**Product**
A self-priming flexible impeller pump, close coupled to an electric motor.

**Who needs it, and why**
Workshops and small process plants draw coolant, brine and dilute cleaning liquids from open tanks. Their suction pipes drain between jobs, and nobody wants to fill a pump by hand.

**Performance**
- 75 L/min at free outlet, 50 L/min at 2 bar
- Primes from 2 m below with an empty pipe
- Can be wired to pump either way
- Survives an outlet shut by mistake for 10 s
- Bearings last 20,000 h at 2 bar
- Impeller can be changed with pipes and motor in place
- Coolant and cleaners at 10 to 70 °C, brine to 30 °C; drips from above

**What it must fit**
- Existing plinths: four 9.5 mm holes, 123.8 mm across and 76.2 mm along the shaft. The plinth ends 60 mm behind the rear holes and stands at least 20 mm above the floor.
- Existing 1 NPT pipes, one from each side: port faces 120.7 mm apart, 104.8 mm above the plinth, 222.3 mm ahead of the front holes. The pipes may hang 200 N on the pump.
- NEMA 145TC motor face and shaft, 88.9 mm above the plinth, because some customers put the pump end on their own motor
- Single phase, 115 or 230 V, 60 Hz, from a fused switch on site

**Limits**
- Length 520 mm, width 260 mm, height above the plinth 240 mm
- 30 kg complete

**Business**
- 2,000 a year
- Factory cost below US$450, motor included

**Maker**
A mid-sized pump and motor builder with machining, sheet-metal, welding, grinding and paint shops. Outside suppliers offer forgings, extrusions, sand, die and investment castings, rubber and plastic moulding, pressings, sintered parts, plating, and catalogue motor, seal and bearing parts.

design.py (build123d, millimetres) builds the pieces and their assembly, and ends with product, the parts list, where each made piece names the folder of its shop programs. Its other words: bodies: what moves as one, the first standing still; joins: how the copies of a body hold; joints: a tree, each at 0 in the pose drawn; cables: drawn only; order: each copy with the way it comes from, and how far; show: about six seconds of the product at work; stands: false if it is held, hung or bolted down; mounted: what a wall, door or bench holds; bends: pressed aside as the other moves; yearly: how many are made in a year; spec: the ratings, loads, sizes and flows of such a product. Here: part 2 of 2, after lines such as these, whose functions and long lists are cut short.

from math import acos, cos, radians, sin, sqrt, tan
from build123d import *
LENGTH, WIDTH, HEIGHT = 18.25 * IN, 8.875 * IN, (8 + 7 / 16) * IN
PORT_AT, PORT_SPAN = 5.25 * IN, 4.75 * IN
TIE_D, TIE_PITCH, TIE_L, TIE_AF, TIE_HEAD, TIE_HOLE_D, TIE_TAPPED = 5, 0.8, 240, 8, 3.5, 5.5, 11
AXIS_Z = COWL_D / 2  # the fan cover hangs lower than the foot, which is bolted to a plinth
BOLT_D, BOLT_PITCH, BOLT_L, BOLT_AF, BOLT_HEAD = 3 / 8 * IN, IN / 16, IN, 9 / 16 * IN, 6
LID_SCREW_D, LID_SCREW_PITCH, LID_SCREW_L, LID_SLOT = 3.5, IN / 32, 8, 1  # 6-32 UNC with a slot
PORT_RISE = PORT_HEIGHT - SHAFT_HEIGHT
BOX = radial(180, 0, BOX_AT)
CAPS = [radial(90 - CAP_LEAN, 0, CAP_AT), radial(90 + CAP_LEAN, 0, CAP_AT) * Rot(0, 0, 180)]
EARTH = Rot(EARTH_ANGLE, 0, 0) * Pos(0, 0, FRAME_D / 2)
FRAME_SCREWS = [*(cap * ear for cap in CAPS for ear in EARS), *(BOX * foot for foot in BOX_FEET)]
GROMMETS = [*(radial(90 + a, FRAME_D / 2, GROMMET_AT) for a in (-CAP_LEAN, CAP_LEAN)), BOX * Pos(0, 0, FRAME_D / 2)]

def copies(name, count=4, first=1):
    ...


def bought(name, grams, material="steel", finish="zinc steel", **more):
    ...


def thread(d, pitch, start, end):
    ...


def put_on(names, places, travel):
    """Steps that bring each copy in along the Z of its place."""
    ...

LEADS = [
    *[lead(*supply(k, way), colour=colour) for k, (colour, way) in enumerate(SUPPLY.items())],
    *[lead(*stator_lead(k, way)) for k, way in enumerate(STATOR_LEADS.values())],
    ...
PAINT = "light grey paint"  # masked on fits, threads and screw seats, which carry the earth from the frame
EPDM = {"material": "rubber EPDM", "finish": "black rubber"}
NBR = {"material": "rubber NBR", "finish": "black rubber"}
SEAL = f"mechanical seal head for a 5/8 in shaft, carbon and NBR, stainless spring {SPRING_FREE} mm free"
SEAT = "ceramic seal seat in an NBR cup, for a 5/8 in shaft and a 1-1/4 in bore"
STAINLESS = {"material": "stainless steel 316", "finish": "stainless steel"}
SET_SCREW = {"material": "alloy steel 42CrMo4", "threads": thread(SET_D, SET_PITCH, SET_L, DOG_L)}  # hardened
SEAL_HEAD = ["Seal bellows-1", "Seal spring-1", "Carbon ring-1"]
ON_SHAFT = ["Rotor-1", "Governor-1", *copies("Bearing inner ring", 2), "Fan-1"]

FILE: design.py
FRONT, BACK, NEAR = [1, 0, 0], [-1, 0, 0], [0, -1, 0]

product = {
    "name": "Flexible impeller pump, close coupled to its motor",
    "yearly": 2000,
    "pieces": {
        "Adapter": {"folder": "adapter", "material": "ductile iron", "finish": PAINT},
        "Body": {"folder": "body", **STAINLESS},
        "End cover": {"folder": "end_cover", **STAINLESS},

        "Wearplate": {"folder": "wearplate", **STAINLESS},
        "Stub shaft": {"folder": "stub_shaft", **STAINLESS},
        "Spacer": {"folder": "spacer", **STAINLESS},
        "Impeller insert": {"folder": "impeller_insert", **STAINLESS},
        "Impeller": {"folder": "impeller", "material": "rubber CR", "finish": "black rubber"},
        "Frame": {"folder": "frame", "material": "mild steel S235", "finish": PAINT},
        "Foot": {"folder": "foot", "material": "mild steel S235", "finish": PAINT},
        "Foot web": {"folder": "foot_web", "material": "mild steel S235", "finish": PAINT},
        "Drive shield": {"folder": "drive_shield", "material": "aluminium A356", "finish": PAINT},
        "Rear shield": {"folder": "rear_shield", "material": "aluminium A356", "finish": "aluminium"},
        "Motor shaft": {"folder": "motor_shaft", "material": "steel C45", "finish": "steel"},
        "Fan": {"folder": "fan", "material": "PA6", "finish": "black plastic"},
        "Fan cover": {"folder": "fan_cover", "material": "steel DC01", "finish": PAINT},
        "Capacitor cover": {"folder": "capacitor_cover", "material": "aluminium A380", "finish": PAINT},
        "Terminal box": {"folder": "terminal_box", "material": "aluminium A380", "finish": PAINT},
        "Lid gasket": {"folder": "lid_gasket", "material": "foam", "finish": "black foam"},  # closed-cell EPDM
        "Terminal lid": {"folder": "terminal_lid", "material": "steel DC01", "finish": PAINT},
        "Stator": bought("wound stator of a built-in motor set, 4 pole, 115/230 V 1100 W, with thermal protector", 8800,
                         finish="copper"),
        "Rotor": bought("cage rotor of a built-in motor set, 1740 rpm", 3600, finish="steel"),
        "Governor": bought("centrifugal governor, opens at 1300 rpm", 120),
        "Start switch": bought("stationary start switch 250 V 25 A", 15, "bakelite", "brown plastic"),
        "Run capacitor": bought("motor run capacitor 30 uF 370 V", 130, "aluminium", "aluminium"),
        "Start capacitor": bought("motor start capacitor 400 uF 125 V, with bleeder", 130, "bakelite", "black plastic"),
        "Capacitor pad": bought("foam pad, adhesive on both sides", 2, "foam", "black foam"),
        "Grommet": bought("grommet for a 16 mm hole", 0.7, **EPDM),
        "Cable gland": bought("push-in cable gland with strain relief, for a 22 mm hole", 2.5, **EPDM),
        "Terminal block": bought("terminal block, 5 way, double row, 300 V 20 A", 25, "PA6", "black plastic"),
        "Bearing inner ring": {"bought": "BEARING 6205"},
        "Bearing outer ring": {"bought": "BEARING 6205"},
        "Circlip": bought("internal circlip DIN 472 - 52 x 2", 8, "spring steel", "blackened steel", flexible=True),
        "Wave washer": bought("wave washer for a 52 mm bearing, 3.5 free, 200 N at 1.5", 3, "spring steel",
                              "blackened steel"),
        "Through bolt": bought("hex head through bolt M5 x 240", 38,
                               threads=thread(TIE_D, TIE_PITCH, 2 * TIE_TAPPED - TIE_L, -TIE_L)),
        "Casing screw": {"bought": "ISO7380 M4x10", "finish": "zinc steel"},
        "Toothed washer": bought("serrated lock washer DIN 6798 A 4.3", 0.15, "spring steel"),
        "Earth lug": bought("toothed ring lug M4", 0.25, "brass C260", "tin"),
        "Earth screw": {"bought": "ISO7380 M4x6", "finish": "zinc steel"},
        "Lid screw": bought("round head screw 6-32 x 5/16", 1,
                            threads=thread(LID_SCREW_D, LID_SCREW_PITCH, 0, -LID_SCREW_L)),
        "Seal bellows": bought(SEAL, 7, **NBR),
        "Seal spring": bought(SEAL, 4, **STAINLESS),
        "Carbon ring": bought(SEAL, 2, "carbon", "black ceramic"),
        "Ceramic seat": bought(SEAT, 13, "ceramic", "white ceramic"),
        "Seat cup": bought(SEAT, 2, **NBR),
        "O-ring": {"bought": "ORING 68x2", **NBR},
        "Flange screw": bought("hex cap screw 3/8-16 x 1, ASME B18.2.1", 20,
                               threads=thread(BOLT_D, BOLT_PITCH, 0, -BOLT_L)),
        "Flange washer": bought("small flat washer ISO 7092 - 10", 2),
        "Body screw": {"bought": "ISO4017 M6x16", **STAINLESS},
        "Body washer": {"bought": "ISO7089 M6", **STAINLESS},

        "Cover screw": {"bought": "ISO4017 M6x10", **STAINLESS},
        "Dog set screw": bought("socket set screw 1/4-20 x 3/8, dog point", 2, **SET_SCREW),
        "Cup set screw": bought("socket set screw 1/4-20 x 3/8, cup point", 2, **SET_SCREW),
    },
    "bodies": {
        "frame": ["Frame-1"],
        "rotor": ["Motor shaft-1", *ON_SHAFT, "Stub shaft-1", *copies("Dog set screw", 2), *copies("Cup set screw", 2),
                  "Spacer-1", *SEAL_HEAD, "Impeller insert-1", "Impeller-1"],
    },
    # Screws without teeth under their heads go in with medium threadlocker, and box and capacitor covers are
    # bedded on the frame in silicone; neither is drawn or listed
    "joins": [
        *[[web, name, "weld"] for web in copies("Foot web", 2) for name in ("Frame-1", "Foot-1")],  # MIG fillets
        ["Stator-1", "Frame-1", "press"],
        *[[name, "Motor shaft-1", "press"] for name in ON_SHAFT],  # the rotor is shrunk on hot
        ["Capacitor pad-1", "Run capacitor-1", "glue"],
        ["Capacitor pad-2", "Start capacitor-1", "glue"],
        *[[name, "Frame-1", "glue"] for name in copies("Capacitor pad", 2)],
        ["Stub shaft-1", "Motor shaft-1", "glue"],  # retaining compound against fretting, beside the four set screws
        ["Impeller-1", "Impeller insert-1", "overmould"],
        ["Seal bellows-1", "Stub shaft-1", "press"],
        ["Seat cup-1", "Wearplate-1", "press"],
    ],
    # Clockwise, seen from the cover: it discharges on the terminal box's side
    "joints": [{"name": "shaft", "type": "hinge", "on": "frame", "moves": "rotor", "at": [0, 0, AXIS_Z], "axis": BACK}],
    "bends": [["Impeller-1", "Body-1"]],
    "cables": LEADS,
    "order": [
        {"put": ["Frame-1"]},
        {"put": copies("Foot web", 2), "from": [0, 0, -1], "travel": 30},

        {"put": ["Foot-1"], "from": [0, 0, -1], "travel": 60},
        {"put": ["Stator-1"], "from": FRONT, "travel": 170},
        *put_on(copies("Grommet", 3), GROMMETS, 20),
        {"group": "rotor", "steps": [
            {"put": ["Motor shaft-1"]},
            {"put": ["Rotor-1"], "from": BACK, "travel": 210},
            {"put": ["Governor-1"], "from": BACK, "travel": 180},
            {"put": ["Circlip-1"], "from": FRONT, "travel": 85},  # hangs loose until the shield is on
            {"put": ["Bearing inner ring-1", "Bearing outer ring-1"], "from": FRONT, "travel": 100},
            {"put": ["Bearing inner ring-2", "Bearing outer ring-2"], "from": BACK, "travel": 190},
            {"put": ["Drive shield-1"], "from": FRONT, "travel": 140}]},
        {"put": ["@rotor"], "from": FRONT, "travel": 280},
        {"group": "rear end", "steps": [
            {"put": ["Rear shield-1"]},
            {"put": ["Wave washer-1"], "from": FRONT, "travel": 25},
            {"put": ["Start switch-1"], "from": FRONT, "travel": 25},
            {"put": copies("Casing screw", 2), "from": FRONT, "travel": 45}]},
        {"put": ["@rear end"], "from": BACK, "travel": 110},
        {"put": copies("Through bolt"), "from": BACK, "travel": 260},  # 2 N m
        {"put": ["Fan-1"], "from": BACK, "travel": 280},
        {"put": ["Fan cover-1"], "from": BACK, "travel": 350},
        {"put": copies("Casing screw", 4, 3), "from": BACK, "travel": 380},
        *put_on(copies("Capacitor pad", 2), CAPS, 20),
        *put_on(["Run capacitor-1", "Start capacitor-1"], CAPS, 50),
        *put_on(copies("Capacitor cover", 2), CAPS, 130),
        {"put": ["Terminal box-1"], "from": NEAR, "travel": 60},
        *put_on(copies("Toothed washer", 6), FRAME_SCREWS, 115),
        *put_on(copies("Casing screw", 6, 7), FRAME_SCREWS, 130),
        {"put": ["Terminal block-1"], "from": NEAR, "travel": 130},
        {"put": copies("Casing screw", 2, 13), "from": NEAR, "travel": 160},
        *put_on(["Earth lug-1", "Earth screw-1"], [BOX * EARTH] * 2, 130),
        {"put": ["Cable gland-1"], "from": [0, 0, -1], "travel": 30},
        {"put": ["Stub shaft-1"], "from": FRONT, "travel": 220},
        {"put": copies("Dog set screw", 2), "from": [0, 0, 1], "travel": 20},
        {"put": copies("Cup set screw", 2), "from": NEAR, "travel": 20},
        {"put": ["Adapter-1"], "from": FRONT, "travel": 380},
        {"put": copies("Flange washer"), "from": FRONT, "travel": 400},
        {"put": copies("Flange screw"), "from": FRONT, "travel": 440},
        {"put": ["Spacer-1"], "from": FRONT, "travel": 460},
        {"put": SEAL_HEAD, "from": FRONT, "travel": 480},
        {"group": "plate", "steps": [
            {"put": ["Wearplate-1"]},
            {"put": ["Seat cup-1", "Ceramic seat-1"], "from": BACK, "travel": 20}]},
        {"put": ["@plate"], "from": FRONT, "travel": 540},
        {"group": "impeller", "steps": [
            {"put": ["Impeller insert-1"]},
            {"put": ["Impeller-1"], "from": FRONT, "travel": 60}]},  # it is moulded round the insert
        {"group": "head", "steps": [
            {"put": ["Body-1"]},
            {"put": ["@impeller"], "from": FRONT, "travel": 60},  # twisted in, so that its blades trail
            {"put": ["O-ring-1"], "from": BACK, "travel": 20},
            {"put": ["O-ring-2"], "from": FRONT, "travel": 20}]},
        {"put": ["@head"], "from": FRONT, "travel": 600},
        *[{"put": copies(name)[k:k + 2], "path": [[-20, 0, 0], [0, side, 0]]}
          for name in ("Body washer", "Body screw") for k, side in ((0, -120), (2, 120))],  # 5 N m
        {"put": ["End cover-1"], "from": FRONT, "travel": 760},
        {"put": copies("Cover screw"), "from": FRONT, "travel": 780},
        {"put": ["Lid gasket-1"], "from": NEAR, "travel": 150},
        {"put": ["Terminal lid-1"], "from": NEAR, "travel": 170},
        {"put": copies("Lid screw"), "from": NEAR, "travel": 200},
    ],
    "show": [{"move": {"shaft": 720}, "seconds": 6, "steady": True}],
    "stands": False,
    "mounted": ["Foot-1"],
    "spec": {
        "size": [LENGTH, WIDTH, HEIGHT], "grams": 25400, "volts": 230, "watts": 1100,
        "mates": [["Body-1", "1 NPT"]],
        # The torque that reverses a dry impeller, the rated pressure, its side load, and the weight of the pipes
        "loads": [{"joint": "shaft", "newton_metres": 15.2}, {"in": "Body-1", "bar": 2.1},
                  {"on": "Impeller insert-1", "newtons": 600, "way": [0, 1, 0]},
                  {"on": "Body-1", "newtons": 200, "way": [0, 0, -1]}],
        # The blades seal port from port at every angle; the turning cells carry the water across
        "flows": [{"of": "water", "bar": 2.1, "in": [PORT_AT, PORT_SPAN / 2 - 5, AXIS_Z + PORT_RISE],
                   "out": [PORT_AT, 5 - PORT_SPAN / 2, AXIS_Z + PORT_RISE]}],
    },
}
